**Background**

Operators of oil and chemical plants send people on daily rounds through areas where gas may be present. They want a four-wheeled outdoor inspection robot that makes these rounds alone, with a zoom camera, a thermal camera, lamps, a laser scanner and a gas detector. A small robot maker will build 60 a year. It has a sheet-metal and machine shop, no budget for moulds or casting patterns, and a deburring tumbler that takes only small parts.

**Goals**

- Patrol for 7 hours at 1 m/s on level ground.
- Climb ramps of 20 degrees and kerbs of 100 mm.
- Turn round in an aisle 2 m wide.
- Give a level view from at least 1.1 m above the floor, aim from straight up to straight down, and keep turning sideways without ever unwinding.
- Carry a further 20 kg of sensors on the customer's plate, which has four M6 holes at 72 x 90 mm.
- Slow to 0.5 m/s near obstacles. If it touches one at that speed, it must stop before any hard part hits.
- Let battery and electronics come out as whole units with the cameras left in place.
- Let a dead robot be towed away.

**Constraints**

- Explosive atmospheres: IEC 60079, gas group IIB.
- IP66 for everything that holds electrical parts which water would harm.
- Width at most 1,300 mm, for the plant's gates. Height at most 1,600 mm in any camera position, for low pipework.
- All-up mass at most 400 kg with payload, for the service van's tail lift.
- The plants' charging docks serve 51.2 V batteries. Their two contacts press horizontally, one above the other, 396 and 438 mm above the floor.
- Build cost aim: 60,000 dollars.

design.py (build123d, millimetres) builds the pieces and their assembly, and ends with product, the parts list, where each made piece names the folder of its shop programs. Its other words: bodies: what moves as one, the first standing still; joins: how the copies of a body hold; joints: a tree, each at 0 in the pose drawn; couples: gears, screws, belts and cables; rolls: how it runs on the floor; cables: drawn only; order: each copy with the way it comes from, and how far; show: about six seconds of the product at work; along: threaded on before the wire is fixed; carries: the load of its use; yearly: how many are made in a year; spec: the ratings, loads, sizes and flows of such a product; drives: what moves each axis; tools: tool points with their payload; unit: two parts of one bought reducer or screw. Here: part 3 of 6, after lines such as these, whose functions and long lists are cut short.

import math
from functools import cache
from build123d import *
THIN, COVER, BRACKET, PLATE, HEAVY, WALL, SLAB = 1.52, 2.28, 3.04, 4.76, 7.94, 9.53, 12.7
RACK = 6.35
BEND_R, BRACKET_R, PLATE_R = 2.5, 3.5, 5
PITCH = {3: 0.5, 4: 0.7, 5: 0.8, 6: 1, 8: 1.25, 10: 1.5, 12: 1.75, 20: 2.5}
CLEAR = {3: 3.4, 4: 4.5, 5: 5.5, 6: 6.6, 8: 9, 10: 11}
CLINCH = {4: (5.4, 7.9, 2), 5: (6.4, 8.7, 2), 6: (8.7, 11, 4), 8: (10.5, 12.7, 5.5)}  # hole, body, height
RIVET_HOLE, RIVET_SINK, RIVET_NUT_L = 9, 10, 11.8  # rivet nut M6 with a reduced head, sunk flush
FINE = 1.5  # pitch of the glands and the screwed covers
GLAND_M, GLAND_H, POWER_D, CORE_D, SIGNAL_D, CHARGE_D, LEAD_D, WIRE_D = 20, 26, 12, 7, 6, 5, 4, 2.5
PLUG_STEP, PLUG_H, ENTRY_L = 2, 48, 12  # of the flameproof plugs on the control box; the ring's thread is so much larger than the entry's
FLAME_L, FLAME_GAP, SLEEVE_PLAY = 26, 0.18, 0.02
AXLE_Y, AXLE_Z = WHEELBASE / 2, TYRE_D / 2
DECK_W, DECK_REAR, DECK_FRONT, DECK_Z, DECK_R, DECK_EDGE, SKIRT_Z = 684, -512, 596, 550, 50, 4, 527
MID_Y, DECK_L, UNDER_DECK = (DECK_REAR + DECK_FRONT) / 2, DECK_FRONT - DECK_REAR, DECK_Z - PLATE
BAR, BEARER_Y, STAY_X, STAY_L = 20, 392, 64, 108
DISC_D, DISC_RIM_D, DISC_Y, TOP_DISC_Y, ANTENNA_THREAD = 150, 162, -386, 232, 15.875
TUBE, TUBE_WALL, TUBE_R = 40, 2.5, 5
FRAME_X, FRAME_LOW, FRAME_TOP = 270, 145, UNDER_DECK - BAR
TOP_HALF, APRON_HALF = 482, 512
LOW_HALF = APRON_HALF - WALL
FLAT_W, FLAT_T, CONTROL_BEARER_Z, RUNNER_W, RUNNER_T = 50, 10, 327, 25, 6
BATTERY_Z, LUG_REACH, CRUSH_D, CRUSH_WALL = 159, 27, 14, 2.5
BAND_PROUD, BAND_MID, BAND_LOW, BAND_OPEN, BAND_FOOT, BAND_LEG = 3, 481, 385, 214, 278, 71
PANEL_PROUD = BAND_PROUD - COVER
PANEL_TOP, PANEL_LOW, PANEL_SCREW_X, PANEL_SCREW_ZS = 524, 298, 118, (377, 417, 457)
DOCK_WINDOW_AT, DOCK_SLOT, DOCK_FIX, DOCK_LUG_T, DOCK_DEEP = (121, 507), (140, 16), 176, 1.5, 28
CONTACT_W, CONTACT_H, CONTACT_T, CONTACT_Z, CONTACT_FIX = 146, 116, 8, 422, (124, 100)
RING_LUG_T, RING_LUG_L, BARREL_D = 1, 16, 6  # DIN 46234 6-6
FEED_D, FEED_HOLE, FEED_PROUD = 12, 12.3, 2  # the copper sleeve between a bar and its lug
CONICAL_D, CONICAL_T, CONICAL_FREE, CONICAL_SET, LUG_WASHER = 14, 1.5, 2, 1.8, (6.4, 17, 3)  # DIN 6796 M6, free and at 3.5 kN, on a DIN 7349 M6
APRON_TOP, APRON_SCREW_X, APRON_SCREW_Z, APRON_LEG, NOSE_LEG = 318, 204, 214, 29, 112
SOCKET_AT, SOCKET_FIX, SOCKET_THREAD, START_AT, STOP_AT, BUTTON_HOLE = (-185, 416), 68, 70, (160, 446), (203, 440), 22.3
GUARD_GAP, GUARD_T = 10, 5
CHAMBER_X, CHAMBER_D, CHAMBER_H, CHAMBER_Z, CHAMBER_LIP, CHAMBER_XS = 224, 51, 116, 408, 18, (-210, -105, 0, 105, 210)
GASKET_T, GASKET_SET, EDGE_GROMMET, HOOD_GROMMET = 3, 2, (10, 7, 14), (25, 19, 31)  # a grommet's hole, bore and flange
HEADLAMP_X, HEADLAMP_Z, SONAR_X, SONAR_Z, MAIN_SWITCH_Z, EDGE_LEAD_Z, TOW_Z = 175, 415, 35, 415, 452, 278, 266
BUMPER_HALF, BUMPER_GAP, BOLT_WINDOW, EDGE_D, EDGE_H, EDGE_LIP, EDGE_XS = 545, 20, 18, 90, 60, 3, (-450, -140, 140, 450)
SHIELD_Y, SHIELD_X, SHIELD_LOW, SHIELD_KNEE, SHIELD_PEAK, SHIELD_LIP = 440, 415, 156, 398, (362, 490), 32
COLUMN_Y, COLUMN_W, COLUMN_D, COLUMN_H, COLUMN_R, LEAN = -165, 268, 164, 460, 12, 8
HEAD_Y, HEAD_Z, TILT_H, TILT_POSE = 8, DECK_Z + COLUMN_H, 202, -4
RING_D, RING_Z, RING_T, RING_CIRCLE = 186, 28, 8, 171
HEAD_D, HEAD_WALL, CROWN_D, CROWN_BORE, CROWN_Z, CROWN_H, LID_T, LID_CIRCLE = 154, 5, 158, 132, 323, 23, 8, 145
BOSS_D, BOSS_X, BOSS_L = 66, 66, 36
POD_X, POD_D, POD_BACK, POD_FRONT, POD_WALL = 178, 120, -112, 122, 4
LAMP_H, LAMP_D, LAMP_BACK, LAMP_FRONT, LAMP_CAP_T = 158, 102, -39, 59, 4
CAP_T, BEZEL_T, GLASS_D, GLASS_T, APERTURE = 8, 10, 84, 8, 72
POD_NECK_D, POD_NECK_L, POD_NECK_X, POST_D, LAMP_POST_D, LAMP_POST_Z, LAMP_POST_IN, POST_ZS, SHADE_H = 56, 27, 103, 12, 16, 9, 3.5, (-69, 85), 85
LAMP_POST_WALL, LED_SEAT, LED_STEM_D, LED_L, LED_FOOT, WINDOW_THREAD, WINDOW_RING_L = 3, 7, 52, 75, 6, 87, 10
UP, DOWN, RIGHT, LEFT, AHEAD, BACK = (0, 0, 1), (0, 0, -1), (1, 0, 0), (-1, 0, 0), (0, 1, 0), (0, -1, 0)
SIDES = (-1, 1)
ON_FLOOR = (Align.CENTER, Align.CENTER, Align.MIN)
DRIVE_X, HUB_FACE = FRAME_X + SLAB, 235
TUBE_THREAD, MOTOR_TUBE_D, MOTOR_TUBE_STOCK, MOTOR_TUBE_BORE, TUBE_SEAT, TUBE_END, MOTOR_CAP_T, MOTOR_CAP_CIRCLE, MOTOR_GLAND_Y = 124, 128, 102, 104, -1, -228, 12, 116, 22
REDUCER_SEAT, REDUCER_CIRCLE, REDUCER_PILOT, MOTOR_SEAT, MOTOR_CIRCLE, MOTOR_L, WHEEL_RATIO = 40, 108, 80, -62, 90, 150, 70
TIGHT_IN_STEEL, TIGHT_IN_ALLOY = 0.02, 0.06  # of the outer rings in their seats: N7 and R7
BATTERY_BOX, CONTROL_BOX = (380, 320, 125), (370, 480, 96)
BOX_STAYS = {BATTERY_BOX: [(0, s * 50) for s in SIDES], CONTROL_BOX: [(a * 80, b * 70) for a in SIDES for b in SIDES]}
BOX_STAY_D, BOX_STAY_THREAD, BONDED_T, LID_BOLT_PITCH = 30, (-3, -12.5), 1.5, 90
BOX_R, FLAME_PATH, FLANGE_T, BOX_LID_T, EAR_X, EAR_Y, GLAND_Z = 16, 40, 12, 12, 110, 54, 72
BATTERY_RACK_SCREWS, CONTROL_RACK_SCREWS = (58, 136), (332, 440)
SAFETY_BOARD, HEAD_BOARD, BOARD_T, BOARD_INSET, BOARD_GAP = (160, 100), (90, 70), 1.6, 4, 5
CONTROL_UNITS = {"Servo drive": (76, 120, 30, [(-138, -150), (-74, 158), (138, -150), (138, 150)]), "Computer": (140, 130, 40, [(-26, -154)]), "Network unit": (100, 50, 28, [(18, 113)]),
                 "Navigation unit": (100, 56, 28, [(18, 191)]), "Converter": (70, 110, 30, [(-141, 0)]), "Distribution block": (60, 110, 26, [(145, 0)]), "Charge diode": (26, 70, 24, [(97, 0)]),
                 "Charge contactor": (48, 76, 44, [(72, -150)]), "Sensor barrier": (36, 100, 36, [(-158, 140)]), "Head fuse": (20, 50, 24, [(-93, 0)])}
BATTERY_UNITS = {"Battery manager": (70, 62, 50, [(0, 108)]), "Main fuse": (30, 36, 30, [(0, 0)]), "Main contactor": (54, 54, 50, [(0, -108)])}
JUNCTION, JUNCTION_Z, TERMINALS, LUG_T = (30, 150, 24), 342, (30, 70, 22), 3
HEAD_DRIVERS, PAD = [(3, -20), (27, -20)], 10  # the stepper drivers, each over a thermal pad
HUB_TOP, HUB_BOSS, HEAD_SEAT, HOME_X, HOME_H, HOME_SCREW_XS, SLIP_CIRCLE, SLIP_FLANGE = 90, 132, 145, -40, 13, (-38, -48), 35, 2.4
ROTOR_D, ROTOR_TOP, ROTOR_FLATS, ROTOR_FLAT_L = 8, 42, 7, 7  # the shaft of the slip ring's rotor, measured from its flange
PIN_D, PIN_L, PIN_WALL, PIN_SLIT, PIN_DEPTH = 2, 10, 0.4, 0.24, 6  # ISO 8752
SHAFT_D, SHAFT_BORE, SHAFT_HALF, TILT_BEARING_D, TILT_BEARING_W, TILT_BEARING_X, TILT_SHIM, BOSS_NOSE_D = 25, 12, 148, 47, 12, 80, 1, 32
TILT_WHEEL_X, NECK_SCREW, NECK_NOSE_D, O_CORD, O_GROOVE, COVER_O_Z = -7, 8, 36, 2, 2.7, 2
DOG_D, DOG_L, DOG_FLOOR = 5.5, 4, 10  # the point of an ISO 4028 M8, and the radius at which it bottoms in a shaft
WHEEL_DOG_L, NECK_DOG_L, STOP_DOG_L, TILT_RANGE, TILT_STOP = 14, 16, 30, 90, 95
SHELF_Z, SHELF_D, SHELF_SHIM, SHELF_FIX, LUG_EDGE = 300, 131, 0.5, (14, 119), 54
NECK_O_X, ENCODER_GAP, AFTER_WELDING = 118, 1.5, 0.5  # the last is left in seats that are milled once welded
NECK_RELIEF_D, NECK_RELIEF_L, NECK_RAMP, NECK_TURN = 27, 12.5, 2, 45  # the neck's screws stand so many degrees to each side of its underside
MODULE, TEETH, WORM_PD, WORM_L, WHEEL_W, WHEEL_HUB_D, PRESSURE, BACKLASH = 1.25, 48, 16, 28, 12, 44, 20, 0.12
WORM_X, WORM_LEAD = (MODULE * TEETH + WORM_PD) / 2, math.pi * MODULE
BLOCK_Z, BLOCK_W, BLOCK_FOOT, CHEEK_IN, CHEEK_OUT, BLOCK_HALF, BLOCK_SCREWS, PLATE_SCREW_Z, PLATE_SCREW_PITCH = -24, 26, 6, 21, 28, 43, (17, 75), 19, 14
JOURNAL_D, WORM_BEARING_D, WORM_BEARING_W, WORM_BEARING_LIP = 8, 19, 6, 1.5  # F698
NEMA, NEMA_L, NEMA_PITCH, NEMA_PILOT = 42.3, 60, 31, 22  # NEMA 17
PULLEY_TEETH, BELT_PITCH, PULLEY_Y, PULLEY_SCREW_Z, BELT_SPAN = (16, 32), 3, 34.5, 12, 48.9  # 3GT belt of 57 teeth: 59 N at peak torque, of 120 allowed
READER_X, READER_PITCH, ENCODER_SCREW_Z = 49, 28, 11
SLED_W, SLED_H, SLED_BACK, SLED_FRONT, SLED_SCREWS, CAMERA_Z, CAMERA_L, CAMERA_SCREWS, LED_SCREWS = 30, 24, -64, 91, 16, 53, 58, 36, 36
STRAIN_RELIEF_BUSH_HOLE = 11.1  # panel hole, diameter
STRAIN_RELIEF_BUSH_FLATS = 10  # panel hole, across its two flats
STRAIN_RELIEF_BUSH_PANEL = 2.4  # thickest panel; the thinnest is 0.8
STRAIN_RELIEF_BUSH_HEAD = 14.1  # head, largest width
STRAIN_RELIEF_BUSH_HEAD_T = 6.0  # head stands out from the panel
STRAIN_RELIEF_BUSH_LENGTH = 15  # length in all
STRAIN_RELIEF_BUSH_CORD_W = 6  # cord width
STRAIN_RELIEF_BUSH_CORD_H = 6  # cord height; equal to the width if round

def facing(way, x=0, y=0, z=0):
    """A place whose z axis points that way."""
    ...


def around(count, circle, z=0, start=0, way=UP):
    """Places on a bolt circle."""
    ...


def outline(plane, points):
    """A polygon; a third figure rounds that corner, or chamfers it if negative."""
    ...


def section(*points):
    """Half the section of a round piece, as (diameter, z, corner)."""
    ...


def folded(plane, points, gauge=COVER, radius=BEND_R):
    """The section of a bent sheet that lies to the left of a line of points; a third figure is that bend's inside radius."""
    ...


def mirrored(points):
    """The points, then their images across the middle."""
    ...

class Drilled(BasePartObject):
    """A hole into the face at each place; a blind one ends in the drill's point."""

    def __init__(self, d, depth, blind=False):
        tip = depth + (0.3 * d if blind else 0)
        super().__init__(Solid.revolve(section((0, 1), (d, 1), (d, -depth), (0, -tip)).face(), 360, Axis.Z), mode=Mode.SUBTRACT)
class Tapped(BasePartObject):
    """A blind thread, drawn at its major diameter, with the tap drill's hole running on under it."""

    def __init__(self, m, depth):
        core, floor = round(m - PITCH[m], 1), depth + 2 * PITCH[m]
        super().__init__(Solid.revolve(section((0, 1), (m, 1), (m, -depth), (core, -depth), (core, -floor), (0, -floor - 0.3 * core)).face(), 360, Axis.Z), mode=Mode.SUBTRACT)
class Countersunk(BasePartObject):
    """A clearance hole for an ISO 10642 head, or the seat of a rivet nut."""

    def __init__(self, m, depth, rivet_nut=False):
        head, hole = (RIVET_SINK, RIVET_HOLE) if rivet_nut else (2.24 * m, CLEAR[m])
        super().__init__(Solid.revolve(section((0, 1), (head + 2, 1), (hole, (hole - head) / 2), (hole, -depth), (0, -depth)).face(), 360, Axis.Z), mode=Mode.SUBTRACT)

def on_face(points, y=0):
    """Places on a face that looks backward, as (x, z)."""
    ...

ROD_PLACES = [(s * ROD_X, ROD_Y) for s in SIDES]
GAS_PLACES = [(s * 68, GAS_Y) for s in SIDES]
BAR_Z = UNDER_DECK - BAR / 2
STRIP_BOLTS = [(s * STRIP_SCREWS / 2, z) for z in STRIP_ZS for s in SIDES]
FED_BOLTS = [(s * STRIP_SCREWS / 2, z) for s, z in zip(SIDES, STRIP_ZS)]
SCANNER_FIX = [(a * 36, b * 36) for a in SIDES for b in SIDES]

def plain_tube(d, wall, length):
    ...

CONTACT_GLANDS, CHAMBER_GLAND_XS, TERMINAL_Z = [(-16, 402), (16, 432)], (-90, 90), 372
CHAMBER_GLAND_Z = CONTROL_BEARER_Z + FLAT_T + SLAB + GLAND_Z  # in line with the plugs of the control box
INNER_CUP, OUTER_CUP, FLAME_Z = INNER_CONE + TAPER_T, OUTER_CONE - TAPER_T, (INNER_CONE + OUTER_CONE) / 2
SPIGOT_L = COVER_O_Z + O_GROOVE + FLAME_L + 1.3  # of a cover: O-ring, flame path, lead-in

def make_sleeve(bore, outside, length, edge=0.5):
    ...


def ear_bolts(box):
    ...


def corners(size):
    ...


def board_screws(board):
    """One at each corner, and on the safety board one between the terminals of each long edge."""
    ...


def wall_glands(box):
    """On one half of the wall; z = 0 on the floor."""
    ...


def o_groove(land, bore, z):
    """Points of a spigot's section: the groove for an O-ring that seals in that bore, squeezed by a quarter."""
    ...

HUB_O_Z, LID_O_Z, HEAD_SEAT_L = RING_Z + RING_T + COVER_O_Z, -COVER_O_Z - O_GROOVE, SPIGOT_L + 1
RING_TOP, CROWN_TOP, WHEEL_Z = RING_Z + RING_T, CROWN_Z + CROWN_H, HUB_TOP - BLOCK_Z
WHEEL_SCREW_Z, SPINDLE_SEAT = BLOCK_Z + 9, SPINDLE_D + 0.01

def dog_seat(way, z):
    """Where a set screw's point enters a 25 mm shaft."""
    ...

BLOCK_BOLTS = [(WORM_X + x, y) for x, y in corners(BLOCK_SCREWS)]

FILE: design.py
def make_head_flange():
    with BuildPart() as flange:
        with BuildSketch():
            Circle(RING_D / 2)
            Circle(HEAD_D / 2 + 0.2, mode=Mode.SUBTRACT)
        extrude(amount=HEAVY)
        with Locations(*around(6, RING_CIRCLE, HEAVY, 30)):
            Drilled(CLEAR[5], HEAVY)
    return flange.part


CROWN_LOW = CROWN_TOP - HEAD_SEAT_L


def crown_blank(stock=AFTER_WELDING):
    bore, spigot = CROWN_BORE - 2 * stock, HEAD_D - 2 * HEAD_WALL - 0.4
    with BuildPart() as blank:
        revolve(section((spigot, CROWN_LOW, -0.5), (spigot, CROWN_Z), (CROWN_D, CROWN_Z, -0.5), (CROWN_D, CROWN_TOP), (bore, CROWN_TOP, -1 - stock), (bore, CROWN_LOW)), Axis.Z)
    return blank.part


def make_head_crown():
    with BuildPart() as crown:
        add(crown_blank(0))
        with Locations(*around(6, LID_CIRCLE, CROWN_TOP)):
            Tapped(5, 10)
    return crown.part


READER_SCREWS = [(READER_X, s * READER_PITCH / 2) for s in SIDES]
BRACKET_FACE = TILT_WHEEL_X + BLOCK_Z  # x of the tilt bracket's inner face
TILT_BRACKET_SCREWS = [(BRACKET_FACE + 16, s * 18) for s in SIDES]  # a driver reaches them between the stop tabs


def make_head_lid():
    """Carries nothing; its spigot is a flame path."""
    land = CROWN_BORE - 0.1
    with BuildPart() as lid:
        revolve(section((0, 0), (land - 10, 0), (land - 10, -SPIGOT_L), (land, -SPIGOT_L, -1), *o_groove(land, CROWN_BORE, LID_O_Z), (land, 0), (CROWN_D, 0), (CROWN_D, LID_T, -1), (0, LID_T)), Axis.Z)
        with Locations(*around(6, LID_CIRCLE, LID_T)):
            Countersunk(5, LID_T)
    return lid.part


def make_head_lug():
    """Two are welded into the tube, and carry the shelf."""
    with BuildPart() as lug:
        with BuildSketch():
            Circle(HEAD_D / 2 - HEAD_WALL - 0.05)
            with Locations((0, LUG_EDGE)):
                Rectangle(32, 30, align=(Align.CENTER, Align.MIN), mode=Mode.INTERSECT)
        extrude(amount=-WALL)
        with Locations(*[(s * SHELF_FIX[0] / 2, SHELF_FIX[1] / 2) for s in SIDES]):
            Drilled(5, WALL)
    return lug.part


SHELF_OPENINGS = [(22, -44, 28, 12), (22, 44, 28, 12), (-53, 0, 12, 26)]  # middle and size: for the leads, a key and a look at the mesh


def make_head_shelf():
    """The tilt drive hangs under it and the board lies on it. With the lid off, its shims set the worm's backlash and its wide holes centre the worm on the wheel."""
    with BuildPart() as shelf:
        with BuildSketch():
            Circle(SHELF_D / 2)
            for x, y, width, length in SHELF_OPENINGS:
                with Locations((x, y)):
                    RectangleRounded(width, length, 4, mode=Mode.SUBTRACT)
        extrude(amount=RACK)
        for d, points in ((6, corners(SHELF_FIX)), (5, TILT_BRACKET_SCREWS), (3, board_screws(HEAD_BOARD))):
            with Locations(*[(x, y, RACK) for x, y in points]):
                Drilled(d, RACK)
    return shelf.part


BOSS_LAND, BOSS_SEAT, BOSS_NOSE_X = SHAFT_D + FLAME_GAP, TILT_BEARING_D - TIGHT_IN_STEEL, TILT_BEARING_X - 1 - FLAME_L


def make_tilt_boss(stock=0):
    """z runs outward from the pan axis; the bore of its nose is the flame path."""
    end, land, seat = BOSS_X + BOSS_L, BOSS_LAND - 2 * stock, BOSS_SEAT - 2 * stock
    with BuildPart() as boss:
        revolve(section((land, BOSS_NOSE_X, -0.3 - stock), (BOSS_NOSE_D, BOSS_NOSE_X, -0.5), (BOSS_NOSE_D, BOSS_X), (BOSS_D, BOSS_X, -0.5), (BOSS_D, end, -1), (seat, end, -0.7 - stock), (seat, TILT_BEARING_X),
                        (39, TILT_BEARING_X), (39, TILT_BEARING_X - 1), (land, TILT_BEARING_X - 1, -0.3 - stock)), Axis.Z)
    return boss.part


CLIP_X, CLIP_GROOVE, CLIP_W = TILT_BEARING_X + TILT_BEARING_W + TILT_SHIM, 23.9, 1.3  # DIN 471, 25 x 1.2; shims of 0.5 to 1.5 take up what welding leaves
CABLE_SLOT = (11, 22, 10)  # middle, length, width
WHEEL_SEATS, NECK_SEATS = [(way, TILT_WHEEL_X + WHEEL_SCREW_Z) for way in (AHEAD, BACK)], [(way, s * (POD_NECK_X + NECK_SCREW)) for way in (BACK, RIGHT) for s in SIDES]


def make_tilt_shaft():
    end = [(SHAFT_D, CLIP_X), (CLIP_GROOVE, CLIP_X), (CLIP_GROOVE, CLIP_X + CLIP_W), (SHAFT_D, CLIP_X + CLIP_W), *o_groove(SHAFT_D, SHAFT_D, NECK_O_X), (SHAFT_D, SHAFT_HALF, -1), (SHAFT_BORE, SHAFT_HALF, -0.5)]
    with BuildPart() as shaft:
        revolve(section(*end, *[(d, -z, *rest) for d, z, *rest in end[::-1]]), Axis.Z)
        with Locations(*[dog_seat(*seat) for seat in WHEEL_SEATS], *[Rot(0, 0, -NECK_TURN) * dog_seat(*seat) for seat in NECK_SEATS]):
            Drilled(DOG_D, SHAFT_D / 2 - DOG_FLOOR)
        with BuildSketch(Plane.XZ):
            with Locations((0, CABLE_SLOT[0])):
                SlotOverall(*CABLE_SLOT[1:], rotation=90)
        extrude(amount=-SHAFT_D, mode=Mode.SUBTRACT)
    return shaft.part


WORM_SHOULDER = CHEEK_OUT + WORM_BEARING_LIP - WORM_BEARING_W
WORM_CLIP, WORM_JOURNAL = CHEEK_OUT + WORM_BEARING_LIP, JOURNAL_D + 0.006
WHEEL_BORE, WORM_SEAT, BLOCK_HOLE = SHAFT_D + 0.03, WORM_BEARING_D + 0.02, 4.8  # the block's holes are wide, to set the pan worm's mesh before the tube goes on
WORM_ROOT, WORM_TIP = WORM_PD / 2 - 1.25 * MODULE, WORM_PD / 2 + MODULE


def worm_gap(r):
    """Half the width of the worm's groove at that radius."""
    return WORM_LEAD / 4 + (r - WORM_PD / 2) * math.tan(math.radians(PRESSURE))


def worm_blank(stock=0):
    seat, stub, clip = WORM_JOURNAL + 2 * stock, JOURNAL_D - 0.02, WORM_CLIP + 0.95  # the clip's groove runs on under the bearing
    side = [(2 * WORM_TIP, WORM_L / 2, -3), (11, WORM_L / 2), (11, WORM_SHOULDER), (seat, WORM_SHOULDER), (seat, clip - 1.1), (7, clip - 1.1), (7, clip), (seat, clip), (stub, clip + 1)]
    with BuildPart() as blank:
        revolve(section(*[(d, -z, *rest) for d, z, *rest in side[::-1]], *side, (stub, PULLEY_Y + 15, -0.5), (0, PULLEY_Y + 15), (0, -WORM_CLIP - 3.5), (stub, -WORM_CLIP - 3.5, -0.5)), Axis.Z)
    return blank.part


def make_worm():
    """One start, right-handed, its thread hardened and polished; at a lead angle of 4.5 degrees it holds its wheel. It runs in stiff gear grease."""
    top = WORM_TIP + 0.3
    with BuildPart() as groove:
        with BuildLine() as path:
            Helix(WORM_LEAD, WORM_LEAD, WORM_PD / 2)
        sweep(outline(Plane.XZ, [(WORM_ROOT, -worm_gap(WORM_ROOT)), (top, -worm_gap(top)), (top, worm_gap(top)), (WORM_ROOT, worm_gap(WORM_ROOT))]), path.line, is_frenet=True)
    with BuildPart() as worm:
        add(worm_blank())
        for k in range(-5, 4):
            add(Pos(0, 0, (k + 0.5) * WORM_LEAD) * groove.part, mode=Mode.SUBTRACT)
    return worm.part


def flank_angle(r, z, side):
    """Degrees from a tooth's middle to its flank at that radius and height: what the worm's thread leaves as it rolls through."""
    pitch, room = MODULE * TEETH / 2, []
    for turn in (math.radians(k / 2) for k in range(-60, 61)):
        reach = WORM_X - r * math.cos(turn)
        shift = pitch * turn - r * math.sin(turn) + WORM_LEAD * math.atan2(z, reach) / math.tau
        room.append(worm_gap(math.hypot(reach, z)) - BACKLASH / 2 + side * shift)
    return side * math.degrees(min(room) / pitch)


def wheel_outline(z):
    root, tip = WORM_X - math.sqrt((WORM_TIP + MODULE / 4) ** 2 - z ** 2), MODULE * (TEETH / 2 + 1 + 0.7 * (2 * z / WHEEL_W) ** 2)
    rise, fall = ([Vector(r, 0, z).rotate(Axis.Z, flank_angle(r, z, s)) for r in (root, (root + tip) / 2, tip)] for s in SIDES)
    tooth = [Edge.make_three_point_arc(*rise), Edge.make_line(rise[2], fall[2]), Edge.make_three_point_arc(*fall[::-1]), Edge.make_line(fall[0], rise[0].rotate(Axis.Z, 360 / TEETH))]
    return Wire([edge.rotate(Axis.Z, 360 * k / TEETH) for k in range(TEETH) for edge in tooth])


WHEEL_THREADS = [facing((s, 0, 0), s * WHEEL_HUB_D / 2, 0, WHEEL_SCREW_Z) for s in SIDES]


def make_worm_wheel():
    """Throated, so that it bears on the worm along lines: 190 MPa at the rated torque. A gear maker plunge-hobs it, and bores and taps it to order."""
    with BuildPart() as wheel:
        add(Solid.make_loft([wheel_outline(WHEEL_W * k / 4) for k in range(-2, 3)]))
        revolve(section((0, BLOCK_Z), (WHEEL_HUB_D, BLOCK_Z, -0.5), (WHEEL_HUB_D, 0), (0, 0)), Axis.Z)
        revolve(section((0, BLOCK_Z), (WHEEL_BORE + 1, BLOCK_Z), (WHEEL_BORE, BLOCK_Z + 0.5), (WHEEL_BORE, WHEEL_W / 2 - 0.5), (WHEEL_BORE + 1, WHEEL_W / 2), (0, WHEEL_W / 2)), Axis.Z, mode=Mode.SUBTRACT)
        with Locations(*WHEEL_THREADS):
            Drilled(8, WHEEL_HUB_D / 2)
    return wheel.part


BLOCK_PROFILE = [(-BLOCK_HALF, BLOCK_Z), (BLOCK_HALF, BLOCK_Z), (BLOCK_HALF, BLOCK_Z + BLOCK_FOOT), (CHEEK_OUT, BLOCK_Z + BLOCK_FOOT, 5), (CHEEK_OUT, PLATE_SCREW_Z + 6), (CHEEK_IN, PLATE_SCREW_Z + 6),
                 (CHEEK_IN, BLOCK_Z + 10, 5), (-CHEEK_IN, BLOCK_Z + 10, 5), (-CHEEK_IN, 14), (-CHEEK_OUT, 14), (-CHEEK_OUT, BLOCK_Z + BLOCK_FOOT, 5), (-BLOCK_HALF, BLOCK_Z + BLOCK_FOOT)]


def make_worm_block():
    with BuildPart() as block:
        extrude(outline(Plane.YZ, BLOCK_PROFILE), BLOCK_W / 2, both=True)
        with Locations(facing(AHEAD)):
            Hole(WORM_SEAT / 2)
        with Locations(*[facing(AHEAD, s * PLATE_SCREW_PITCH / 2, CHEEK_OUT, PLATE_SCREW_Z) for s in SIDES]):
            Drilled(3, CHEEK_OUT - CHEEK_IN)
        with Locations(*[(x, y, BLOCK_Z + BLOCK_FOOT) for x, y in corners(BLOCK_SCREWS)]):
            Drilled(BLOCK_HOLE, BLOCK_FOOT)
    return block.part


def make_motor_plate():
    """The stepper's axis is the origin; the slots tighten the belt."""
    with BuildPart() as plate:
        with BuildSketch():
            add(outline(Plane.XY, mirrored([(21, -21, 3), (21, BELT_SPAN - 12.5, 3)])))
            Circle(NEMA_PILOT / 2 + 0.15, mode=Mode.SUBTRACT)
            with GridLocations(NEMA_PITCH, NEMA_PITCH, 2, 2):
                Circle(CLEAR[3] / 2, mode=Mode.SUBTRACT)
            with Locations(*[(s * PLATE_SCREW_PITCH / 2, BELT_SPAN - PLATE_SCREW_Z) for s in SIDES]):
                SlotCenterToCenter(1.6, CLEAR[3], rotation=90, mode=Mode.SUBTRACT)
        extrude(amount=BRACKET)
    return plate.part


def make_tilt_bracket():
    """Hangs under the shelf; in the worm drive's frame, whose x points up. The wheel's stop screw meets its two lower tabs."""
    top, over, notch = SHELF_Z - TILT_H, math.radians(TILT_STOP - 90), WHEEL_HUB_D / 2 + 2
    stop = (DOG_FLOOR + STOP_DOG_L) * math.sin(over) + 4 * math.cos(over)
    with BuildPart() as bracket:
        extrude(folded(Plane.XZ, [(stop, -WHEEL_W / 2 - 1), (stop, BLOCK_Z - PLATE), (top, BLOCK_Z - PLATE), (top, BLOCK_Z + 34)], PLATE, PLATE_R), BLOCK_HALF, both=True)
        extrude(outline(Plane.XY, [(0, -notch), (notch, -notch, 4), (notch, notch, 4), (0, notch)]), BLOCK_Z - PLATE, mode=Mode.SUBTRACT)
        with Locations(*[(x, y, BLOCK_Z) for x, y in BLOCK_BOLTS]):
            Drilled(4, PLATE)
        with Locations(*[(x, y, BLOCK_Z) for x, y in READER_SCREWS]):
            Drilled(3, PLATE)
        with Locations(*[facing(RIGHT, top, y, x - TILT_WHEEL_X) for x, y in TILT_BRACKET_SCREWS]):
            Drilled(CLEAR[5], PLATE)
    return bracket.part


# ---------------------------------------------------------------- Pods and lamps; z is the line of sight, -y is up

THREAD_LEN = (7, 19)  # of a tube's thread, from its end


def tube_mouth(d):
    """From a tube's end inward: a seat for the O-ring, a fine thread and its relief."""
    return [(d - 5, 0, -0.5), (d - 5, THREAD_LEN[0]), (d - 6, THREAD_LEN[0]), (d - 6, THREAD_LEN[1]), (d - 5.4, THREAD_LEN[1])]


def threaded_tube(d, back, front):
    end = [*tube_mouth(d), (d - 5.4, THREAD_LEN[1] + 4), (d - 2 * POD_WALL, THREAD_LEN[1] + 4)]
    return section((d, back), (d, front), *[(u, front - z, *rest) for u, z, *rest in end], *[(u, back + z, *rest) for u, z, *rest in end[::-1]])


def make_pod_tube(side):
    with BuildPart() as tube:
        revolve(threaded_tube(POD_D, POD_BACK, POD_FRONT), Axis.Z)
        with Locations(facing((-side, 0, 0), -side * POD_D / 2)):
            Drilled(POD_NECK_D + 0.2, POD_D / 2)
        with Locations(*on_face([(0, z) for z in POST_ZS], -POD_D / 2)):
            Drilled(8.2, 10)
        with Locations(*on_face([(0, LAMP_POST_Z)], -POD_D / 2)):
            Drilled(LAMP_POST_D, 10)
    return tube.part


def make_right_pod():
    return make_pod_tube(1)


def make_left_pod():
    return make_pod_tube(-1)


LAMP_BORE = LAMP_D - 5.4


def make_lamp_tube():
    """Bored thin behind its thread, to keep the weight off the tilt drive."""
    with BuildPart() as tube:
        revolve(section((LAMP_D, LAMP_BACK), (LAMP_D, LAMP_FRONT), *[(u, LAMP_FRONT - z, *rest) for u, z, *rest in tube_mouth(LAMP_D)], (LAMP_BORE, LAMP_BACK, -0.3)), Axis.Z)
        with Locations(facing(AHEAD, 0, LAMP_D / 2, LAMP_POST_Z)):
            Drilled(LAMP_POST_D, 10)
    return tube.part


COVER_THREAD = (9.5, 18)
BEZEL_PIN_CIRCLE = GLASS_D + 8  # the least on which a bezel's spanner holes keep 3 of metal to the window's seat


def make_screwed_cover(d, thick, inside):
    """Screws into a tube of that diameter with a pin spanner; z = 0 on the tube's end."""
    land, (start, end) = d - 5.1, COVER_THREAD
    with BuildPart() as cover:
        revolve(section((d, -thick, -1), (d, 0), (land, 0), *o_groove(land, d - 5, COVER_O_Z), (land, start - 3), (d - 8.4, start - 3), (d - 8.4, start), (d - 6, start), (d - 6, end, -1), *inside), Axis.Z)
        with Locations(*around(2, max(d - 14, BEZEL_PIN_CIRCLE) if inside[-1][0] else d - 44, -thick, 45, DOWN)):
            Drilled(3.5, 3, blind=True)
    return cover.part


def make_bezel(d):
    """The window is cemented in, and a threaded ring backs it."""
    seat, relief = GLASS_T / 2 - 0.5, GLASS_T / 2 + 4
    return make_screwed_cover(d, BEZEL_T, [(WINDOW_THREAD, COVER_THREAD[1]), (WINDOW_THREAD, relief), (WINDOW_THREAD + 0.6, relief), (WINDOW_THREAD + 0.6, seat), (GLASS_D + 0.2, seat),
                                           (GLASS_D + 0.2, -GLASS_T / 2), (APERTURE, -GLASS_T / 2), (APERTURE, -BEZEL_T, -3)])


def make_window_ring():
    with BuildPart() as ring:
        add(make_sleeve(APERTURE, WINDOW_THREAD, WINDOW_RING_L))
        with Locations(*around(2, APERTURE + 6.5, WINDOW_RING_L)):
            Drilled(3, 3, blind=True)  # for a pin spanner
    return ring.part


def make_pod_cap():
    return make_screwed_cover(POD_D, CAP_T, [(POD_D - 20, COVER_THREAD[1]), (POD_D - 20, 2), (0, 2), (0, -CAP_T)])


def make_lamp_cap():
    """Welded to the tube and dressed flush: the module goes in straight from the front, with its lead plugged in."""
    spigot = LAMP_BORE - 0.2
    with BuildPart() as cap:
        revolve(section((0, -LAMP_CAP_T), (LAMP_D, -LAMP_CAP_T, -1), (LAMP_D, 0), (spigot, 0), (spigot, 1), (LED_STEM_D, 1), (LED_STEM_D, LED_SEAT, -0.5), (0, LED_SEAT)), Axis.Z)
        with Locations(*around(2, LED_SCREWS, LED_SEAT)):
            Tapped(4, 5.5)
    return cap.part


def make_pod_bezel():
    return make_bezel(POD_D)


def make_lamp_bezel():
    return make_bezel(LAMP_D)


NECK_SEAT, NECK_BORE = SHAFT_HALF - POD_NECK_X, SHAFT_D + 0.04
NECK_THREADS = [facing(way, way[0] * POD_NECK_D / 2, way[1] * POD_NECK_D / 2, NECK_SCREW) for way in (RIGHT, AHEAD)]


def neck_blank(stock=AFTER_WELDING):
    bore, end = NECK_BORE - 2 * stock, NECK_SEAT + 3
    with BuildPart() as blank:
        revolve(section((NECK_RELIEF_D, 0, -0.7), (POD_NECK_D, 0, -1), (POD_NECK_D, POD_NECK_L, -0.5), (NECK_NOSE_D, POD_NECK_L), (NECK_NOSE_D, end, -0.5), (16, end, -1), (16, NECK_SEAT), (bore, NECK_SEAT),
                        (bore, NECK_RELIEF_L + NECK_RAMP * (NECK_RELIEF_D - bore) / (NECK_RELIEF_D - NECK_BORE)), (NECK_RELIEF_D, NECK_RELIEF_L)), Axis.Z)
    return blank.part


def make_pod_neck():
    """Two dog-point screws, square to each other, key it to the shaft. Their holes end in a relief that the O-ring passes untouched; a ramp leads it into the bore, which is a flame path."""
    with BuildPart() as neck:
        add(neck_blank(0))
        with Locations(*NECK_THREADS):
            Drilled(8, POD_NECK_D / 2)
    return neck.part


def make_shield_post():
    height = SHADE_H - POD_D / 2
    with BuildPart() as post:
        revolve(section((0, -3.5), (8, -3.5, -0.3), (8, 0), (POST_D, 0), (POST_D, height, -0.5), (0, height)), Axis.Z)
        with Locations((0, 0, height)):
            Tapped(5, 9)
    return post.part


LAMP_POST_L = LAMP_H - (POD_D + LAMP_D) / 2 + 2 * LAMP_POST_IN


def make_lamp_post():
    """Carries the lamp and its lead."""
    return plain_tube(LAMP_POST_D, LAMP_POST_WALL, LAMP_POST_L)


SLED_LOW = math.sqrt((POD_D / 2 - POD_WALL) ** 2 - (SLED_W / 2) ** 2)  # where its edges rest in the pod's bore
SLED_TOP = SLED_LOW - SLED_H


SLED_BOLTS = [(s * SLED_SCREWS / 2, (SLED_TOP + SLED_LOW) / 2) for s in SIDES]


def make_pod_lug():
    """Welded into the pod's bore, so that no screw goes through its wall."""
    with BuildPart() as lug:
        with BuildSketch():
            Circle(POD_D / 2 - POD_WALL - 0.05)
            with Locations((0, SLED_TOP + 4)):
                Rectangle(SLED_W + 10, SLED_H, align=(Align.CENTER, Align.MIN), mode=Mode.INTERSECT)
        extrude(amount=-RACK)
        with Locations(*SLED_BOLTS):
            Drilled(CLEAR[5], RACK)
    return lug.part


def make_camera_sled():
    with BuildPart() as sled:
        with Locations((0, (SLED_TOP + SLED_LOW) / 2, SLED_BACK)):
            Box(SLED_W, SLED_H, SLED_FRONT - SLED_BACK, align=ON_FLOOR)
        with Locations(*[facing(DOWN, x, y, SLED_BACK) for x, y in SLED_BOLTS]):
            Tapped(5, 12)
        with Locations(*[facing(AHEAD, 0, SLED_LOW, CAMERA_Z + s * CAMERA_SCREWS / 2) for s in SIDES]):
            Countersunk(4, SLED_H)
    return sled.part


# ---------------------------------------------------------------- Bought units

def make_camera(lens):
    with BuildPart() as camera:
        with BuildSketch():
            RectangleRounded(56, 2 * SLED_TOP, 4)
        extrude(amount=CAMERA_L / 2, both=True)
        revolve(section((0, CAMERA_L / 2), (lens, CAMERA_L / 2), (lens, 61, -1), (lens - 8, 61), (lens - 10, 58), (0, 60)), Axis.Z)
        with Locations(*[facing(AHEAD, 0, SLED_TOP, s * CAMERA_SCREWS / 2) for s in SIDES]):
            Drilled(4, 8)
    return camera.part


def make_led_module():
    with BuildPart() as module:
        revolve(section((0, 0), (LED_STEM_D, 0), (LED_STEM_D, 52), (74, 52), (74, LED_L), (0, LED_L)), Axis.Z)  # the slack of its lead lies round the stem
        with Locations((0, 0, LED_L), *around(6, 48, LED_L, 30)):
            Cone(3, 10, 20, align=(Align.CENTER, Align.CENTER, Align.MAX), mode=Mode.SUBTRACT)  # reflectors
        with Locations(*around(2, LED_SCREWS, LED_L)):
            Drilled(CLEAR[4], LED_L)
            Drilled(8.5, LED_L - LED_FOOT)
    return module.part


def make_window():
    with BuildPart() as window:
        Cylinder(GLASS_D / 2, GLASS_T)
    return window.part


def make_stepper():
    with BuildPart() as motor:
        Box(NEMA, NEMA, NEMA_L, align=(Align.CENTER, Align.CENTER, Align.MAX))
        chamfer(motor.edges().filter_by(Axis.Z), 4.5)
        Cylinder(NEMA_PILOT / 2, 2, align=ON_FLOOR)
        with Locations((0, 0, 2)):
            Drilled(5.1, NEMA_L - 4)
        with GridLocations(NEMA_PITCH, NEMA_PITCH, 2, 2):
            Drilled(3, 4.5)
    return motor.part


def make_stepper_shaft():
    with BuildPart() as shaft:
        revolve(section((0, 6.1 - NEMA_L), (5, 6.1 - NEMA_L), (5, 24, -0.3), (0, 24)), Axis.Z)
        with Locations((3, 0, 14)):
            Box(2, 5, 20, mode=Mode.SUBTRACT)
    return shaft.part


def pulley_radius(teeth):
    """Over the teeth of a 3GT pulley."""
    return teeth * BELT_PITCH / math.tau - 0.381


PULLEY_HUB = 16


def make_pulley(teeth, bore):
    d = 2 * pulley_radius(teeth)
    with BuildPart() as pulley:
        revolve(section((bore, 0), (d + 3, 0), (d + 3, 1), (d, 1), (d, 8), (d + 3, 8), (d + 3, 9), (PULLEY_HUB, 9), (PULLEY_HUB, 15), (bore, 15)), Axis.Z)
        with Locations(*around(teeth, d - 0.5, 1)):
            Cylinder(0.87, 7, align=ON_FLOOR, mode=Mode.SUBTRACT)
        with Locations(facing(RIGHT, PULLEY_HUB / 2, 0, PULLEY_SCREW_Z)):
            Drilled(3, PULLEY_HUB / 2)
    return pulley.part


def make_belt():
    """Round the stepper's pulley at the origin and the worm's."""
    small, large = (pulley_radius(n) for n in PULLEY_TEETH)
    sine = (large - small) / BELT_SPAN
    cosine = math.sqrt(1 - sine ** 2)
    with BuildPart() as belt:
        for out, mode in ((1.2, Mode.ADD), (0, Mode.SUBTRACT)):
            a, b = small + out, large + out
            with BuildSketch():
                Circle(a)
                with Locations((0, BELT_SPAN)):
                    Circle(b)
                Polygon(*mirrored([(a * cosine, -a * sine), (b * cosine, BELT_SPAN - b * sine)]), align=None)
            extrude(amount=3, both=True, mode=mode)
    return belt.part


def make_bearing_ring(inner, bore, outside, width, lip=0):
    """One ring of a sealed ball bearing; the outer one holds balls and seals, and may have a flange."""
    split = bore + 0.3 * (outside - bore)
    rim = [(outside, width - lip), (outside + 3, width - lip), (outside + 3, width)] if lip else [(outside, width, -0.3)]
    with BuildPart() as ring:
        if inner:
            revolve(section((bore, 0, -0.3), (split, 0), (split, width), (bore, width, -0.3)), Axis.Z)
        else:
            shield = outside - 0.3 * (outside - bore)
            revolve(section((split + 0.1, 0.3), (shield, 0.3), (shield, 0), (outside, 0, -0.3), *rim, (shield, width), (shield, width - 0.3), (split + 0.1, width - 0.3)), Axis.Z)
    return ring.part


def make_clip(groove, outside, thick, gap):
    with BuildPart() as clip:
        with BuildSketch():
            Circle(outside / 2)
            Circle(groove / 2, mode=Mode.SUBTRACT)
            Rectangle(gap, outside, align=(Align.CENTER, Align.MAX), mode=Mode.SUBTRACT)
        extrude(amount=thick)
    return clip.part


def make_tilt_circlip():
    """DIN 471, 25 x 1.2, sprung into its groove."""
    inner, lug = CLIP_GROOVE / 2, 4.4
    with BuildPart() as clip:
        with BuildSketch():
            with Locations((0, 0.6)):
                Circle(inner + 2.4)
            Rectangle(12.2, inner + lug, align=(Align.CENTER, Align.MAX))
            Circle(inner + lug, mode=Mode.INTERSECT)
            Circle(inner, mode=Mode.SUBTRACT)
            Rectangle(4.2, 2 * inner, align=(Align.CENTER, Align.MAX), mode=Mode.SUBTRACT)
            with Locations(*[(s * 4.1, -13.7) for s in SIDES]):
                Circle(1, mode=Mode.SUBTRACT)
        extrude(amount=1.2)
    return clip.part


def make_slip_ring():
    with BuildPart() as ring:
        revolve(section((0, -SLIP_FLANGE), (44, -SLIP_FLANGE), (44, 0), (22, 0), (22, 34), (8.1, 34), (8.1, 31), (14.2, 31), (14.2, 4), (0, 4)), Axis.Z)
        with Locations(*around(3, SLIP_CIRCLE)):
            Hole(CLEAR[3] / 2)
    return ring.part


def make_slip_ring_rotor():
    with BuildPart() as rotor:
        revolve(section((0, 4.1), (14, 4.1), (14, 30.9), (ROTOR_D, 30.9), (ROTOR_D, ROTOR_TOP, -0.3), (0, ROTOR_TOP)), Axis.Z)
        with BuildSketch(Plane.XY.offset(ROTOR_TOP)):
            with GridLocations(ROTOR_FLATS + ROTOR_D, 0, 2, 1):
                Rectangle(ROTOR_D, ROTOR_D)
        extrude(amount=-ROTOR_FLAT_L, mode=Mode.SUBTRACT)
    return rotor.part


def make_strain_relief_bush_bushing():
    tail, corner = STRAIN_RELIEF_BUSH_LENGTH - STRAIN_RELIEF_BUSH_HEAD_T, min(STRAIN_RELIEF_BUSH_CORD_W, STRAIN_RELIEF_BUSH_CORD_H) / 2 - 0.01
    with BuildPart() as bushing:
        Cylinder(STRAIN_RELIEF_BUSH_HOLE / 2 - 0.1, STRAIN_RELIEF_BUSH_PANEL + 0.1, align=(Align.CENTER, Align.CENTER, Align.MAX))
        with Locations((0, 0, -tail)):
            Cone(STRAIN_RELIEF_BUSH_HOLE / 2 - 0.9, STRAIN_RELIEF_BUSH_HOLE / 2 + 0.5, tail - STRAIN_RELIEF_BUSH_PANEL - 0.1, align=(Align.CENTER, Align.CENTER, Align.MIN))  # snaps behind the panel
        Box(2 * STRAIN_RELIEF_BUSH_HOLE, STRAIN_RELIEF_BUSH_FLATS - 0.2, 2 * STRAIN_RELIEF_BUSH_LENGTH, mode=Mode.INTERSECT)
        with BuildSketch():
            Circle(STRAIN_RELIEF_BUSH_HEAD / 2)
            Rectangle(STRAIN_RELIEF_BUSH_HEAD, STRAIN_RELIEF_BUSH_FLATS + 2.4, mode=Mode.INTERSECT)
        extrude(amount=STRAIN_RELIEF_BUSH_HEAD_T)
        fillet(bushing.faces().sort_by(Axis.Z)[-1].edges(), 0.8)
        with BuildSketch(Plane.XY.offset(-tail)):
            RectangleRounded(STRAIN_RELIEF_BUSH_CORD_W, STRAIN_RELIEF_BUSH_CORD_H, corner)
        extrude(amount=STRAIN_RELIEF_BUSH_LENGTH, mode=Mode.SUBTRACT)
        for y, z in ((0.5, -tail), (-0.5, -0.35 * tail), (0.5, 0.4 * STRAIN_RELIEF_BUSH_HEAD_T)):
            with BuildSketch(Plane.XY.offset(z)):
                with Locations((0, y)):
                    RectangleRounded(STRAIN_RELIEF_BUSH_CORD_W, STRAIN_RELIEF_BUSH_CORD_H, corner)
            extrude(amount=0.4 * tail, mode=Mode.SUBTRACT)  # what stays between are the ridges that bend and grip the cord
        with Locations((0, 0, -tail)):
            Box(2 * STRAIN_RELIEF_BUSH_HOLE, 0.3, tail, align=(Align.CENTER, Align.CENTER, Align.MIN), mode=Mode.SUBTRACT)  # split between the halves
        with Locations((0, 0, 0)):
            Box(STRAIN_RELIEF_BUSH_HEAD, 0.3, STRAIN_RELIEF_BUSH_HEAD_T, align=(Align.MAX, Align.CENTER, Align.MIN), mode=Mode.SUBTRACT)  # the other side of the head is the hinge
    return bushing.part


def make_home_sensor():
    """It faces the fixed wheel's hub, and sees the set screw that stands out of it."""
    with BuildPart() as sensor:
        with Locations((HOME_X, 0)):
            Box(28, 16, HOME_H, align=ON_FLOOR)
        with Locations(*[(x, 0) for x in HOME_SCREW_XS]):
            Hole(CLEAR[3] / 2)
    return sensor.part

def make_thermal_pad():
    """Sold 6 thick, and drawn as fitted: the head board squeezes it by a sixth."""
    with BuildPart() as pad:
        Box(PAD, PAD, BOARD_GAP, align=ON_FLOOR)
    return pad.part


def make_encoder_ring():
    with BuildPart() as ring:
        revolve(section((SHAFT_D, 0), (62.4, 0), (62.4, 8), (37, 8), (37, 14), (SHAFT_D, 14)), Axis.Z)
        with Locations(facing(RIGHT, 18.5, 0, ENCODER_SCREW_Z)):
            Drilled(4, 10)
    return ring.part


def make_encoder_reader():
    with BuildPart() as reader:
        with Locations((READER_X - 4.5, 0)):
            Box(25, 35, 10, align=ON_FLOOR)
        with Locations(*READER_SCREWS):
            Hole(CLEAR[3] / 2)
    return reader.part


def make_scanner():
    """Sold in its own flameproof housing: foot, cemented glass cylinder and cover, with a gland underneath."""
    with BuildPart() as scanner:
        revolve(section((0, -14), (18, -14, -1), (18, 4), (36, 4), (36, 0), (136, 0, 2), (136, 28, -2), (124, 28), (124, 74), (136, 74, -2), (136, 94, 6), (0, 94)), Axis.Z)
        with Locations(*[facing(DOWN, x, y) for x, y in SCANNER_FIX]):
            Drilled(5, 10)
    return scanner.part


def make_gas_detector():
    with BuildPart() as detector:
        Box(156, 40, 4, align=ON_FLOOR)
        revolve(section((0, 0), (108, 0), (108, 70), (114, 70), (114, 96, 6), (0, 98)), Axis.Z)
        with Locations(*[facing(AHEAD, x, 40, 45) for x in (-22, 22)]):
            Cylinder(17, 50, align=ON_FLOOR)  # sensor cells behind sintered caps
        with Locations(*[(x, 0, 4) for x, _ in GAS_PLACES]):
            Drilled(CLEAR[5], 4)
    return detector.part


def make_panel_unit(thread, deep, head, high):
    """A lamp or sensor with a threaded body, held by a nut behind the panel."""
    with BuildPart() as unit:
        revolve(section((0, -deep), (thread, -deep, -1), (thread, 0), (head, 0), (head, high, 2), (head - 8, high), (head - 8, high - 1), (0, high - 1)), Axis.Z)
    return unit.part


def make_button_body():
    with BuildPart() as body:
        revolve(section((0, -22), (22, -22), (22, 0), (29.5, 0), (29.5, 11, 1.5), (16.1, 11), (16.1, -10), (0, -10)), Axis.Z)
    return body.part


def make_button_head(d, top):
    with BuildPart() as head:
        revolve(section((0, -5), (16, -5), (16, 16), (d, 16), (d, top, 4), (0, top + 1)), Axis.Z)
    return head.part


def make_button_contacts():
    with BuildPart() as block:
        with Locations((0, 0, -22)):
            Box(30, 30, 30, align=(Align.CENTER, Align.CENTER, Align.MAX))  # a sealed flameproof case, with Ex eb terminals or a potted cable
    return block.part


def make_safety_edge():
    """A foam bumper on a rail whose lip is screwed under the beam. It gives 70. From the 0.5 m/s to which scanner and sonars slow it, the robot stops in 38:
    10 until the strip closes, 10 in the 20 ms of barrier and drives, and 18 under power at 0.7 g. On the brakes alone, which close in 50 ms, it stops in 53."""
    back, low = -TUBE / 2, -TUBE / 2 - EDGE_LIP
    with BuildPart() as edge:
        extrude(outline(Plane.YZ, [(back, EDGE_H / 2), (back - EDGE_D, EDGE_H / 2, 25), (back - EDGE_D, -EDGE_H / 2, 25), (back, -EDGE_H / 2), (back, low), (12, low), (12, back), (back, back)]), BUMPER_HALF, both=True)
        with Locations(*[(x, 0, back) for x in EDGE_XS]):
            Drilled(CLEAR[6], EDGE_LIP)
    return edge.part


def make_tow_eye():
    """DIN 580 M10."""
    with BuildPart() as eye:
        revolve(section((0, -17), (10, -17, -1), (10, 0), (25, 0), (25, 4), (20, 8), (0, 8)), Axis.Z)
        with Locations(facing(RIGHT, z=23.5)):
            Torus(17.5, 5)
    return eye.part


def make_earth_strap():
    """It trails on the floor once the tyres flatten under the robot."""
    with BuildPart() as strap:
        extrude(folded(Plane.YZ, [(12, 0), (-14, 0), (-14, -141)], 3, 3), 14, both=True)
        Drilled(CLEAR[6], 3)
    return strap.part


def make_grommet(hole, bore, flange):
    with BuildPart() as grommet:
        revolve(section((bore, 2, -0.4), (flange, 2, 0.8), (flange, 0), (hole, 0), (hole, -COVER), (flange, -COVER), (flange, -COVER - 2, 0.8), (bore, -COVER - 2, -0.4)), Axis.Z)
    return grommet.part


def make_lead_bush():
    shank = LAMP_POST_D - 2 * LAMP_POST_WALL + 0.4
    with BuildPart() as bush:
        revolve(section((6, 1.5, 0.7), (14, 1.5, 0.7), (14, 0), (shank, 0), (shank, -6, -0.6), (6, -6)), Axis.Z)
    return bush.part


def make_breather():
    with BuildPart() as breather:
        with BuildSketch():
            RegularPolygon(12, 6, major_radius=False)
        extrude(amount=12)
        revolve(section((0, -ENTRY_L), (GLAND_M, -ENTRY_L, -1), (GLAND_M, 18, 2), (0, 18)), Axis.Z)
    return breather.part


def make_rivet_nut():
    """As set: its neck is folded to a collar behind the tube's wall."""
    neck, end = 7.2, -RIVET_NUT_L
    with BuildPart() as nut:
        revolve(section((neck, 0), (RIVET_SINK, 0), (RIVET_HOLE, (RIVET_HOLE - RIVET_SINK) / 2), (RIVET_HOLE, -TUBE_WALL), (12, -TUBE_WALL), (12, -TUBE_WALL - 1.5), (RIVET_HOLE - 0.1, -TUBE_WALL - 1.5),
                        (RIVET_HOLE - 0.1, end, -0.4), (6, end), (6, end + 6.5), (neck, end + 6.5)), Axis.Z)
    return nut.part


def make_bar_lug():
    """Its barrel points along x."""
    with BuildPart() as lug:
        with BuildSketch():
            Circle(5.5)
            Rectangle(RING_LUG_L - 2, 4, align=(Align.MIN, Align.CENTER))
            Circle(3.25, mode=Mode.SUBTRACT)
        extrude(amount=RING_LUG_T)
        with BuildSketch(Plane.YZ.offset(RING_LUG_L)):
            with Locations((0, BARREL_D / 2 + 0.1)):
                Circle(BARREL_D / 2)
        extrude(amount=-6.5)
    return lug.part


def make_conical_washer():
    """As fitted: 0.2 lower than CONICAL_FREE."""
    bore = WASHER[6][0]
    with BuildPart() as washer:
        revolve(section((CONICAL_D, 0), (CONICAL_D, CONICAL_T), (bore, CONICAL_SET), (bore, CONICAL_SET - CONICAL_T)), Axis.Z)
    return washer.part


def make_bonded_ring():
    return make_sleeve(12.6, 16, BONDED_T, 0.1)


def make_bonded_lip():
    with BuildPart() as lip:
        revolve(section((10.7, 0.45), (11.2, -0.22), (11.65, -0.22), (12.6, 0), (12.6, BONDED_T), (11.65, BONDED_T + 0.22), (11.2, BONDED_T + 0.22), (10.7, BONDED_T - 0.45)), Axis.Z)
    return lip.part


def make_dog_screw(length):
    """ISO 4028 M8; the origin is its top."""
    with BuildPart() as screw:
        revolve(section((0, 0), (8, 0, -0.4), (8, DOG_L - length, -0.6), (DOG_D - 0.03, DOG_L - length), (DOG_D - 0.03, -length, -0.2), (0, -length)), Axis.Z)
        with BuildSketch():
            RegularPolygon(2, 6, major_radius=False)
        extrude(amount=-4, mode=Mode.SUBTRACT)
    return screw.part


def make_spring_pin():
    """ISO 8752, as it sits in its hole."""
    with BuildPart() as pin:
        revolve(section((PIN_D - 2 * PIN_WALL, 0), (PIN_D, 0, -0.25), (PIN_D, PIN_L, -0.25), (PIN_D - 2 * PIN_WALL, PIN_L)), Axis.Z)
        Box(PIN_SLIT, PIN_D, PIN_L, align=(Align.CENTER, Align.MIN, Align.MIN), mode=Mode.SUBTRACT)
    return pin.part


def make_weld_stud():
    with BuildPart() as stud:
        revolve(section((0, 0), (5.5, 0), (5.5, 1), (4, 1), (4, 10, -0.4), (0, 10)), Axis.Z)
    return stud.part


def make_nut(m, flats, height, flange=0):
    face, edge = flats - 0.1, 0.06 * flats
    with BuildPart() as nut:
        with BuildSketch():
            RegularPolygon(flats / 2, 6, major_radius=False)
        extrude(amount=height)
        revolve(section((m, 0), (face, 0), (1.2 * flats, edge), (1.2 * flats, height - edge), (face, height), (m, height)), Axis.Z, mode=Mode.INTERSECT)
        if flange:
            revolve(section((m, 0), (flange, 0), (flange, 0.9), (m, 0.9)), Axis.Z)
    return nut.part


def make_round_nut(m, outside, height):
    with BuildPart() as nut:
        add(make_sleeve(m, outside, height, 0.3))
        with PolarLocations(outside / 2, 4):
            Box(3, 4, 3 * height, mode=Mode.SUBTRACT)
    return nut.part


def make_clinch_nut(m):
    hole, body, height = CLINCH[m]
    with BuildPart() as nut:
        revolve(section((m, -0.9), (hole, -0.9), (hole, 0), (body, 0), (body, height), (m, height)), Axis.Z)
    return nut.part


KEY_SIZE = {3: 2.5, 4: 3, 5: 4, 6: 5, 8: 6, 10: 8}
CAP_HEAD = {3: 5.5, 4: 7, 5: 8.5, 6: 10, 8: 13, 10: 16}
BUTTON_HEAD = {3: 5.7, 4: 7.6, 5: 9.5, 6: 10.5, 8: 14, 10: 17.5}
HEX_HEAD = {8: 5.3, 12: 7.5}
WASHER = {6: (6.4, 12, 1.6), 8: (8.4, 16, 1.6), 10: (10.5, 20, 2), 12: (13, 24, 2.5)}
NUTS = {  # thread, pitch, across, height
    "Gland nut": (GLAND_M, FINE, 24, 5), "Band nut": (4, PITCH[4], 7, 4.6), "Sonar nut": (18, 1, 24, 4), "Disc nut": (ANTENNA_THREAD, 2.309, 24, 6), "Rod nut": (ANTENNA_THREAD, 1.058, 19, 4),
    "Button nut": (22, FINE, 28, 3.5), "Switch nut": (22, FINE, 28, 3.5), "Headlamp nut": (50, FINE, 60, 6), "Spindle nut": (SHAFT_D, FINE, 38, 7)}
NUT = {6: (10, 5.2), 8: (13, 6.8), 12: (18, 9.6), 20: (30, 18)}


def make_listed_nut(name):
    m, _, across, height = NUTS[name]
    return make_round_nut(m, across, height) if m > GLAND_M else make_nut(m, across, height, 10 * (name == "Band nut"))


@cache
def make_standard(name):
    """A screw, nut, insert or O-ring by its standard's name."""
    kind, size = name.split()
    m, length = (*(float(v) for v in size.lstrip("M").split("x")), 0)[:2]
    shank = [(m, -length, -0.1 * m), (0, -length)]
    with BuildPart() as part:
        if kind in ("ISO4762", "ISO7380", "ISO10642", "ISO4026"):
            top, head = {"ISO4762": lambda: (m, [(CAP_HEAD[m], m, -0.1 * m), (CAP_HEAD[m], 0), (m, 0)]),
                         "ISO7380": lambda: (0.55 * m, [(0.9 * m, 0.55 * m), (0.8 * BUTTON_HEAD[m], 0.35 * m, 0.8 * m), (BUTTON_HEAD[m], 0.08 * m), (BUTTON_HEAD[m], 0), (m, 0)]),
                         "ISO10642": lambda: (0, [(2.24 * m, 0), (m, -0.62 * m)]), "ISO4026": lambda: (0, [(m, 0)])}[kind]()
            revolve(section((0, top), *head, *shank), Axis.Z)
            with BuildSketch(Plane.XY.offset(top)):
                RegularPolygon({"ISO4762": KEY_SIZE[m], "ISO4026": m / 2}.get(kind, {3: 2, 4: 2.5, 5: 3, 6: 4, 8: 5, 10: 6}[m]) / 2, 6, major_radius=False)
            extrude(amount=-0.4 * m, mode=Mode.SUBTRACT)
        elif kind == "ISO4017":
            add(make_nut(1, NUT[m][0], HEX_HEAD[m]))
            revolve(section((0, HEX_HEAD[m]), (m, HEX_HEAD[m]), *shank), Axis.Z)
        elif kind in ("ISO4032", "ISO7040", "DIN1587"):
            flats, height = NUT[m]
            add(make_nut(m, flats, height))
            if kind == "ISO7040":
                revolve(section((m, height), (0.94 * flats, height), (0.8 * flats, height + 0.3 * m), (m, height + 0.3 * m)), Axis.Z)
            if kind == "DIN1587":
                revolve(section((m, height), (17.1, height), (17.1, 2 * m, 8), (0, 2 * m), (0, 1.2 * m), (m, 1.2 * m)), Axis.Z)
        elif kind == "CLINCH":
            add(make_clinch_nut(m))
        elif kind == "INSERT":
            revolve(section((m, 0), (m + 1, 0), (m + 1, -length), (m, -length)), Axis.Z)
        elif kind == "ISO7089":
            revolve(section((WASHER[m][0], 0), (WASHER[m][1], 0), WASHER[m][1:], WASHER[m][::2]), Axis.Z)
        elif kind == "DIN6799":
            add(make_clip(m, 2 * m, 0.9, 5.8))
        elif kind == "ORING":
            Torus((m + length) / 2, length / 2)
    return part.part


# ---------------------------------------------------------------- Places

def on(frames, *places):
    """Each of the places in each of the frames."""
    return [frame * place for frame in frames for place in places]


def spots(points, z=0, way=UP):
    return [facing(way, x, y, z) for x, y in points]


def behind(points, y=0):
    """Places on a face that looks forward, as (x, z)."""
    return [facing(AHEAD, x, y, z) for x, z in points]


HERE, FLIP, HALF_TURNS = Location(), Rot(180, 0, 0), [Rot(0, 0, 0), Rot(0, 0, 180)]
MIDDLE, DECK, COLUMN, HEAD = Pos(0, MID_Y), Pos(0, 0, DECK_Z), Pos(0, COLUMN_Y, DECK_Z), Pos(0, HEAD_Y, HEAD_Z)
ENDS = on([MIDDLE], *HALF_TURNS)  # rear, front
SKIRTS, BANDS, PANELS = (on(ENDS, Pos(0, -DECK_L / 2 - proud)) for proud in (0, BAND_PROUD, PANEL_PROUD))
APRONS, PLATES, SHIELDS = on(ENDS, Pos(0, -APRON_HALF - COVER)), on(ENDS, Pos(0, -TOP_HALF)), on(HALF_TURNS, Pos(0, -SHIELD_Y))
BRACKETS = on(PLATES, *[Pos(0, -PLATE, PANEL_SCREW_ZS[1]) * Rot(0, a, 0) for a in (0, 180)])
STAYS = on(SKIRTS, *[Pos(s * STAY_X, COVER, BAR_Z) for s in SIDES])
CONTACT, CHAMBER, GUARD = PANELS[0] * facing(BACK, z=CONTACT_Z), PLATES[0] * Pos(0, GASKET_SET + PLATE, CHAMBER_Z), PLATES[0] * facing(BACK, y=-PLATE - GUARD_GAP)
SOCKET, START, STOP = on(PLATES[:1], *on_face([SOCKET_AT, START_AT, STOP_AT], -PLATE))
STRAP = Pos(0, MID_Y + LOW_HALF - TUBE / 2, FRAME_LOW - COVER)
BUMPER = APRONS[1] * Pos(0, -BUMPER_GAP - TUBE / 2, APRON_SCREW_Z)
DOCK_SENSOR, KEY = PANELS[0] * behind([DOCK_WINDOW_AT], COVER)[0], PANELS[1] * facing(BACK, z=MAIN_SWITCH_Z)
WHEELS = {f"{side} {end}": (s, e) for s, side in zip(SIDES, ("left", "right")) for e, end in zip(SIDES, ("rear", "front"))}
AXLES = [facing((s, 0, 0), s * DRIVE_X, e * AXLE_Y, AXLE_Z) for s, e in WHEELS.values()]
TAPERS, SERVOS = on(AXLES, facing(DOWN, z=INNER_CUP), Pos(0, 0, OUTER_CUP)), on(AXLES, Pos(0, 0, MOTOR_SEAT))
BATTERY, CONTROL = Pos(0, 0, BATTERY_Z + SLAB) * Rot(0, 0, 90), Pos(0, 0, CONTROL_BEARER_Z + FLAT_T + SLAB)
BOXES = {"Battery": (BATTERY, BATTERY_BOX, BATTERY_RACK_SCREWS, BATTERY_UNITS), "Control": (CONTROL, CONTROL_BOX, CONTROL_RACK_SCREWS, CONTROL_UNITS)}
BATTERY_GLANDS, CONTROL_GLANDS = (on(on([frame], *HALF_TURNS), *wall_glands(box)) for frame, box, *_ in BOXES.values())
CONTROL_ENTRIES = dict(zip(("left rod", "buttons", "right rear", "rear antenna", "left rear", "charge", "right rod", "supply", "manager", "spare",
                            "head", "top antenna", "left front", "scanner", "right front", "gas", "sensors", "return", "breather", "headlamps"), CONTROL_GLANDS))
BATTERY_ENTRIES = dict(zip(("supply", "breather", "spare", "return", "manager", "key"), BATTERY_GLANDS))
BAR_LUGS = [PANELS[0] * place * turn for place, turn in zip(behind(FED_BOLTS, FEED_PROUD), HALF_TURNS)]
IDLE_BOLTS = on(PANELS[:1], *behind([bolt for bolt in STRIP_BOLTS if bolt not in FED_BOLTS]))
BUS_ENTRIES, POWER_ENTRIES, SIGNAL_ENTRIES, RADIO_ENTRIES, SATELLITE_ENTRIES = ([CONTROL_ENTRIES[use] for use in uses] for uses in (
    ("supply", "return"), (*WHEELS, "charge", "head"), ("buttons", "scanner", "gas", "sensors", "headlamps", "manager"), ("left rod", "right rod"), ("rear antenna", "top antenna")))
EARS = [*on([BATTERY], *spots(ear_bolts(BATTERY_BOX), -SLAB, DOWN)), *on([CONTROL], *spots(ear_bolts(CONTROL_BOX)))]
STAY_TOPS = {name: on([frame], *spots(BOX_STAYS[box], box[2] + FLANGE_T + BOX_LID_T)) for name, (frame, box, *_) in BOXES.items()}
MOTOR_GLANDS = on(AXLES, facing(DOWN, 0, MOTOR_GLAND_Y, TUBE_END - MOTOR_CAP_T))
CHAMBER_GLANDS = on([CHAMBER], *behind([(x, CHAMBER_GLAND_Z - CHAMBER_Z) for x in CHAMBER_GLAND_XS], CHAMBER_D))
TERMINAL_BLOCK, JUNCTION_BOX = (plate * facing(AHEAD, z=z) * Rot(0, 0, 90) for plate, z in zip(PLATES, (TERMINAL_Z, JUNCTION_Z)))
DISCS, RODS = [Pos(0, DISC_Y, DECK_Z), Pos(0, TOP_DISC_Y, HEAD_Z)], spots(ROD_PLACES, DECK_Z)

TILT_AXIS = HEAD * Pos(0, 0, TILT_H)
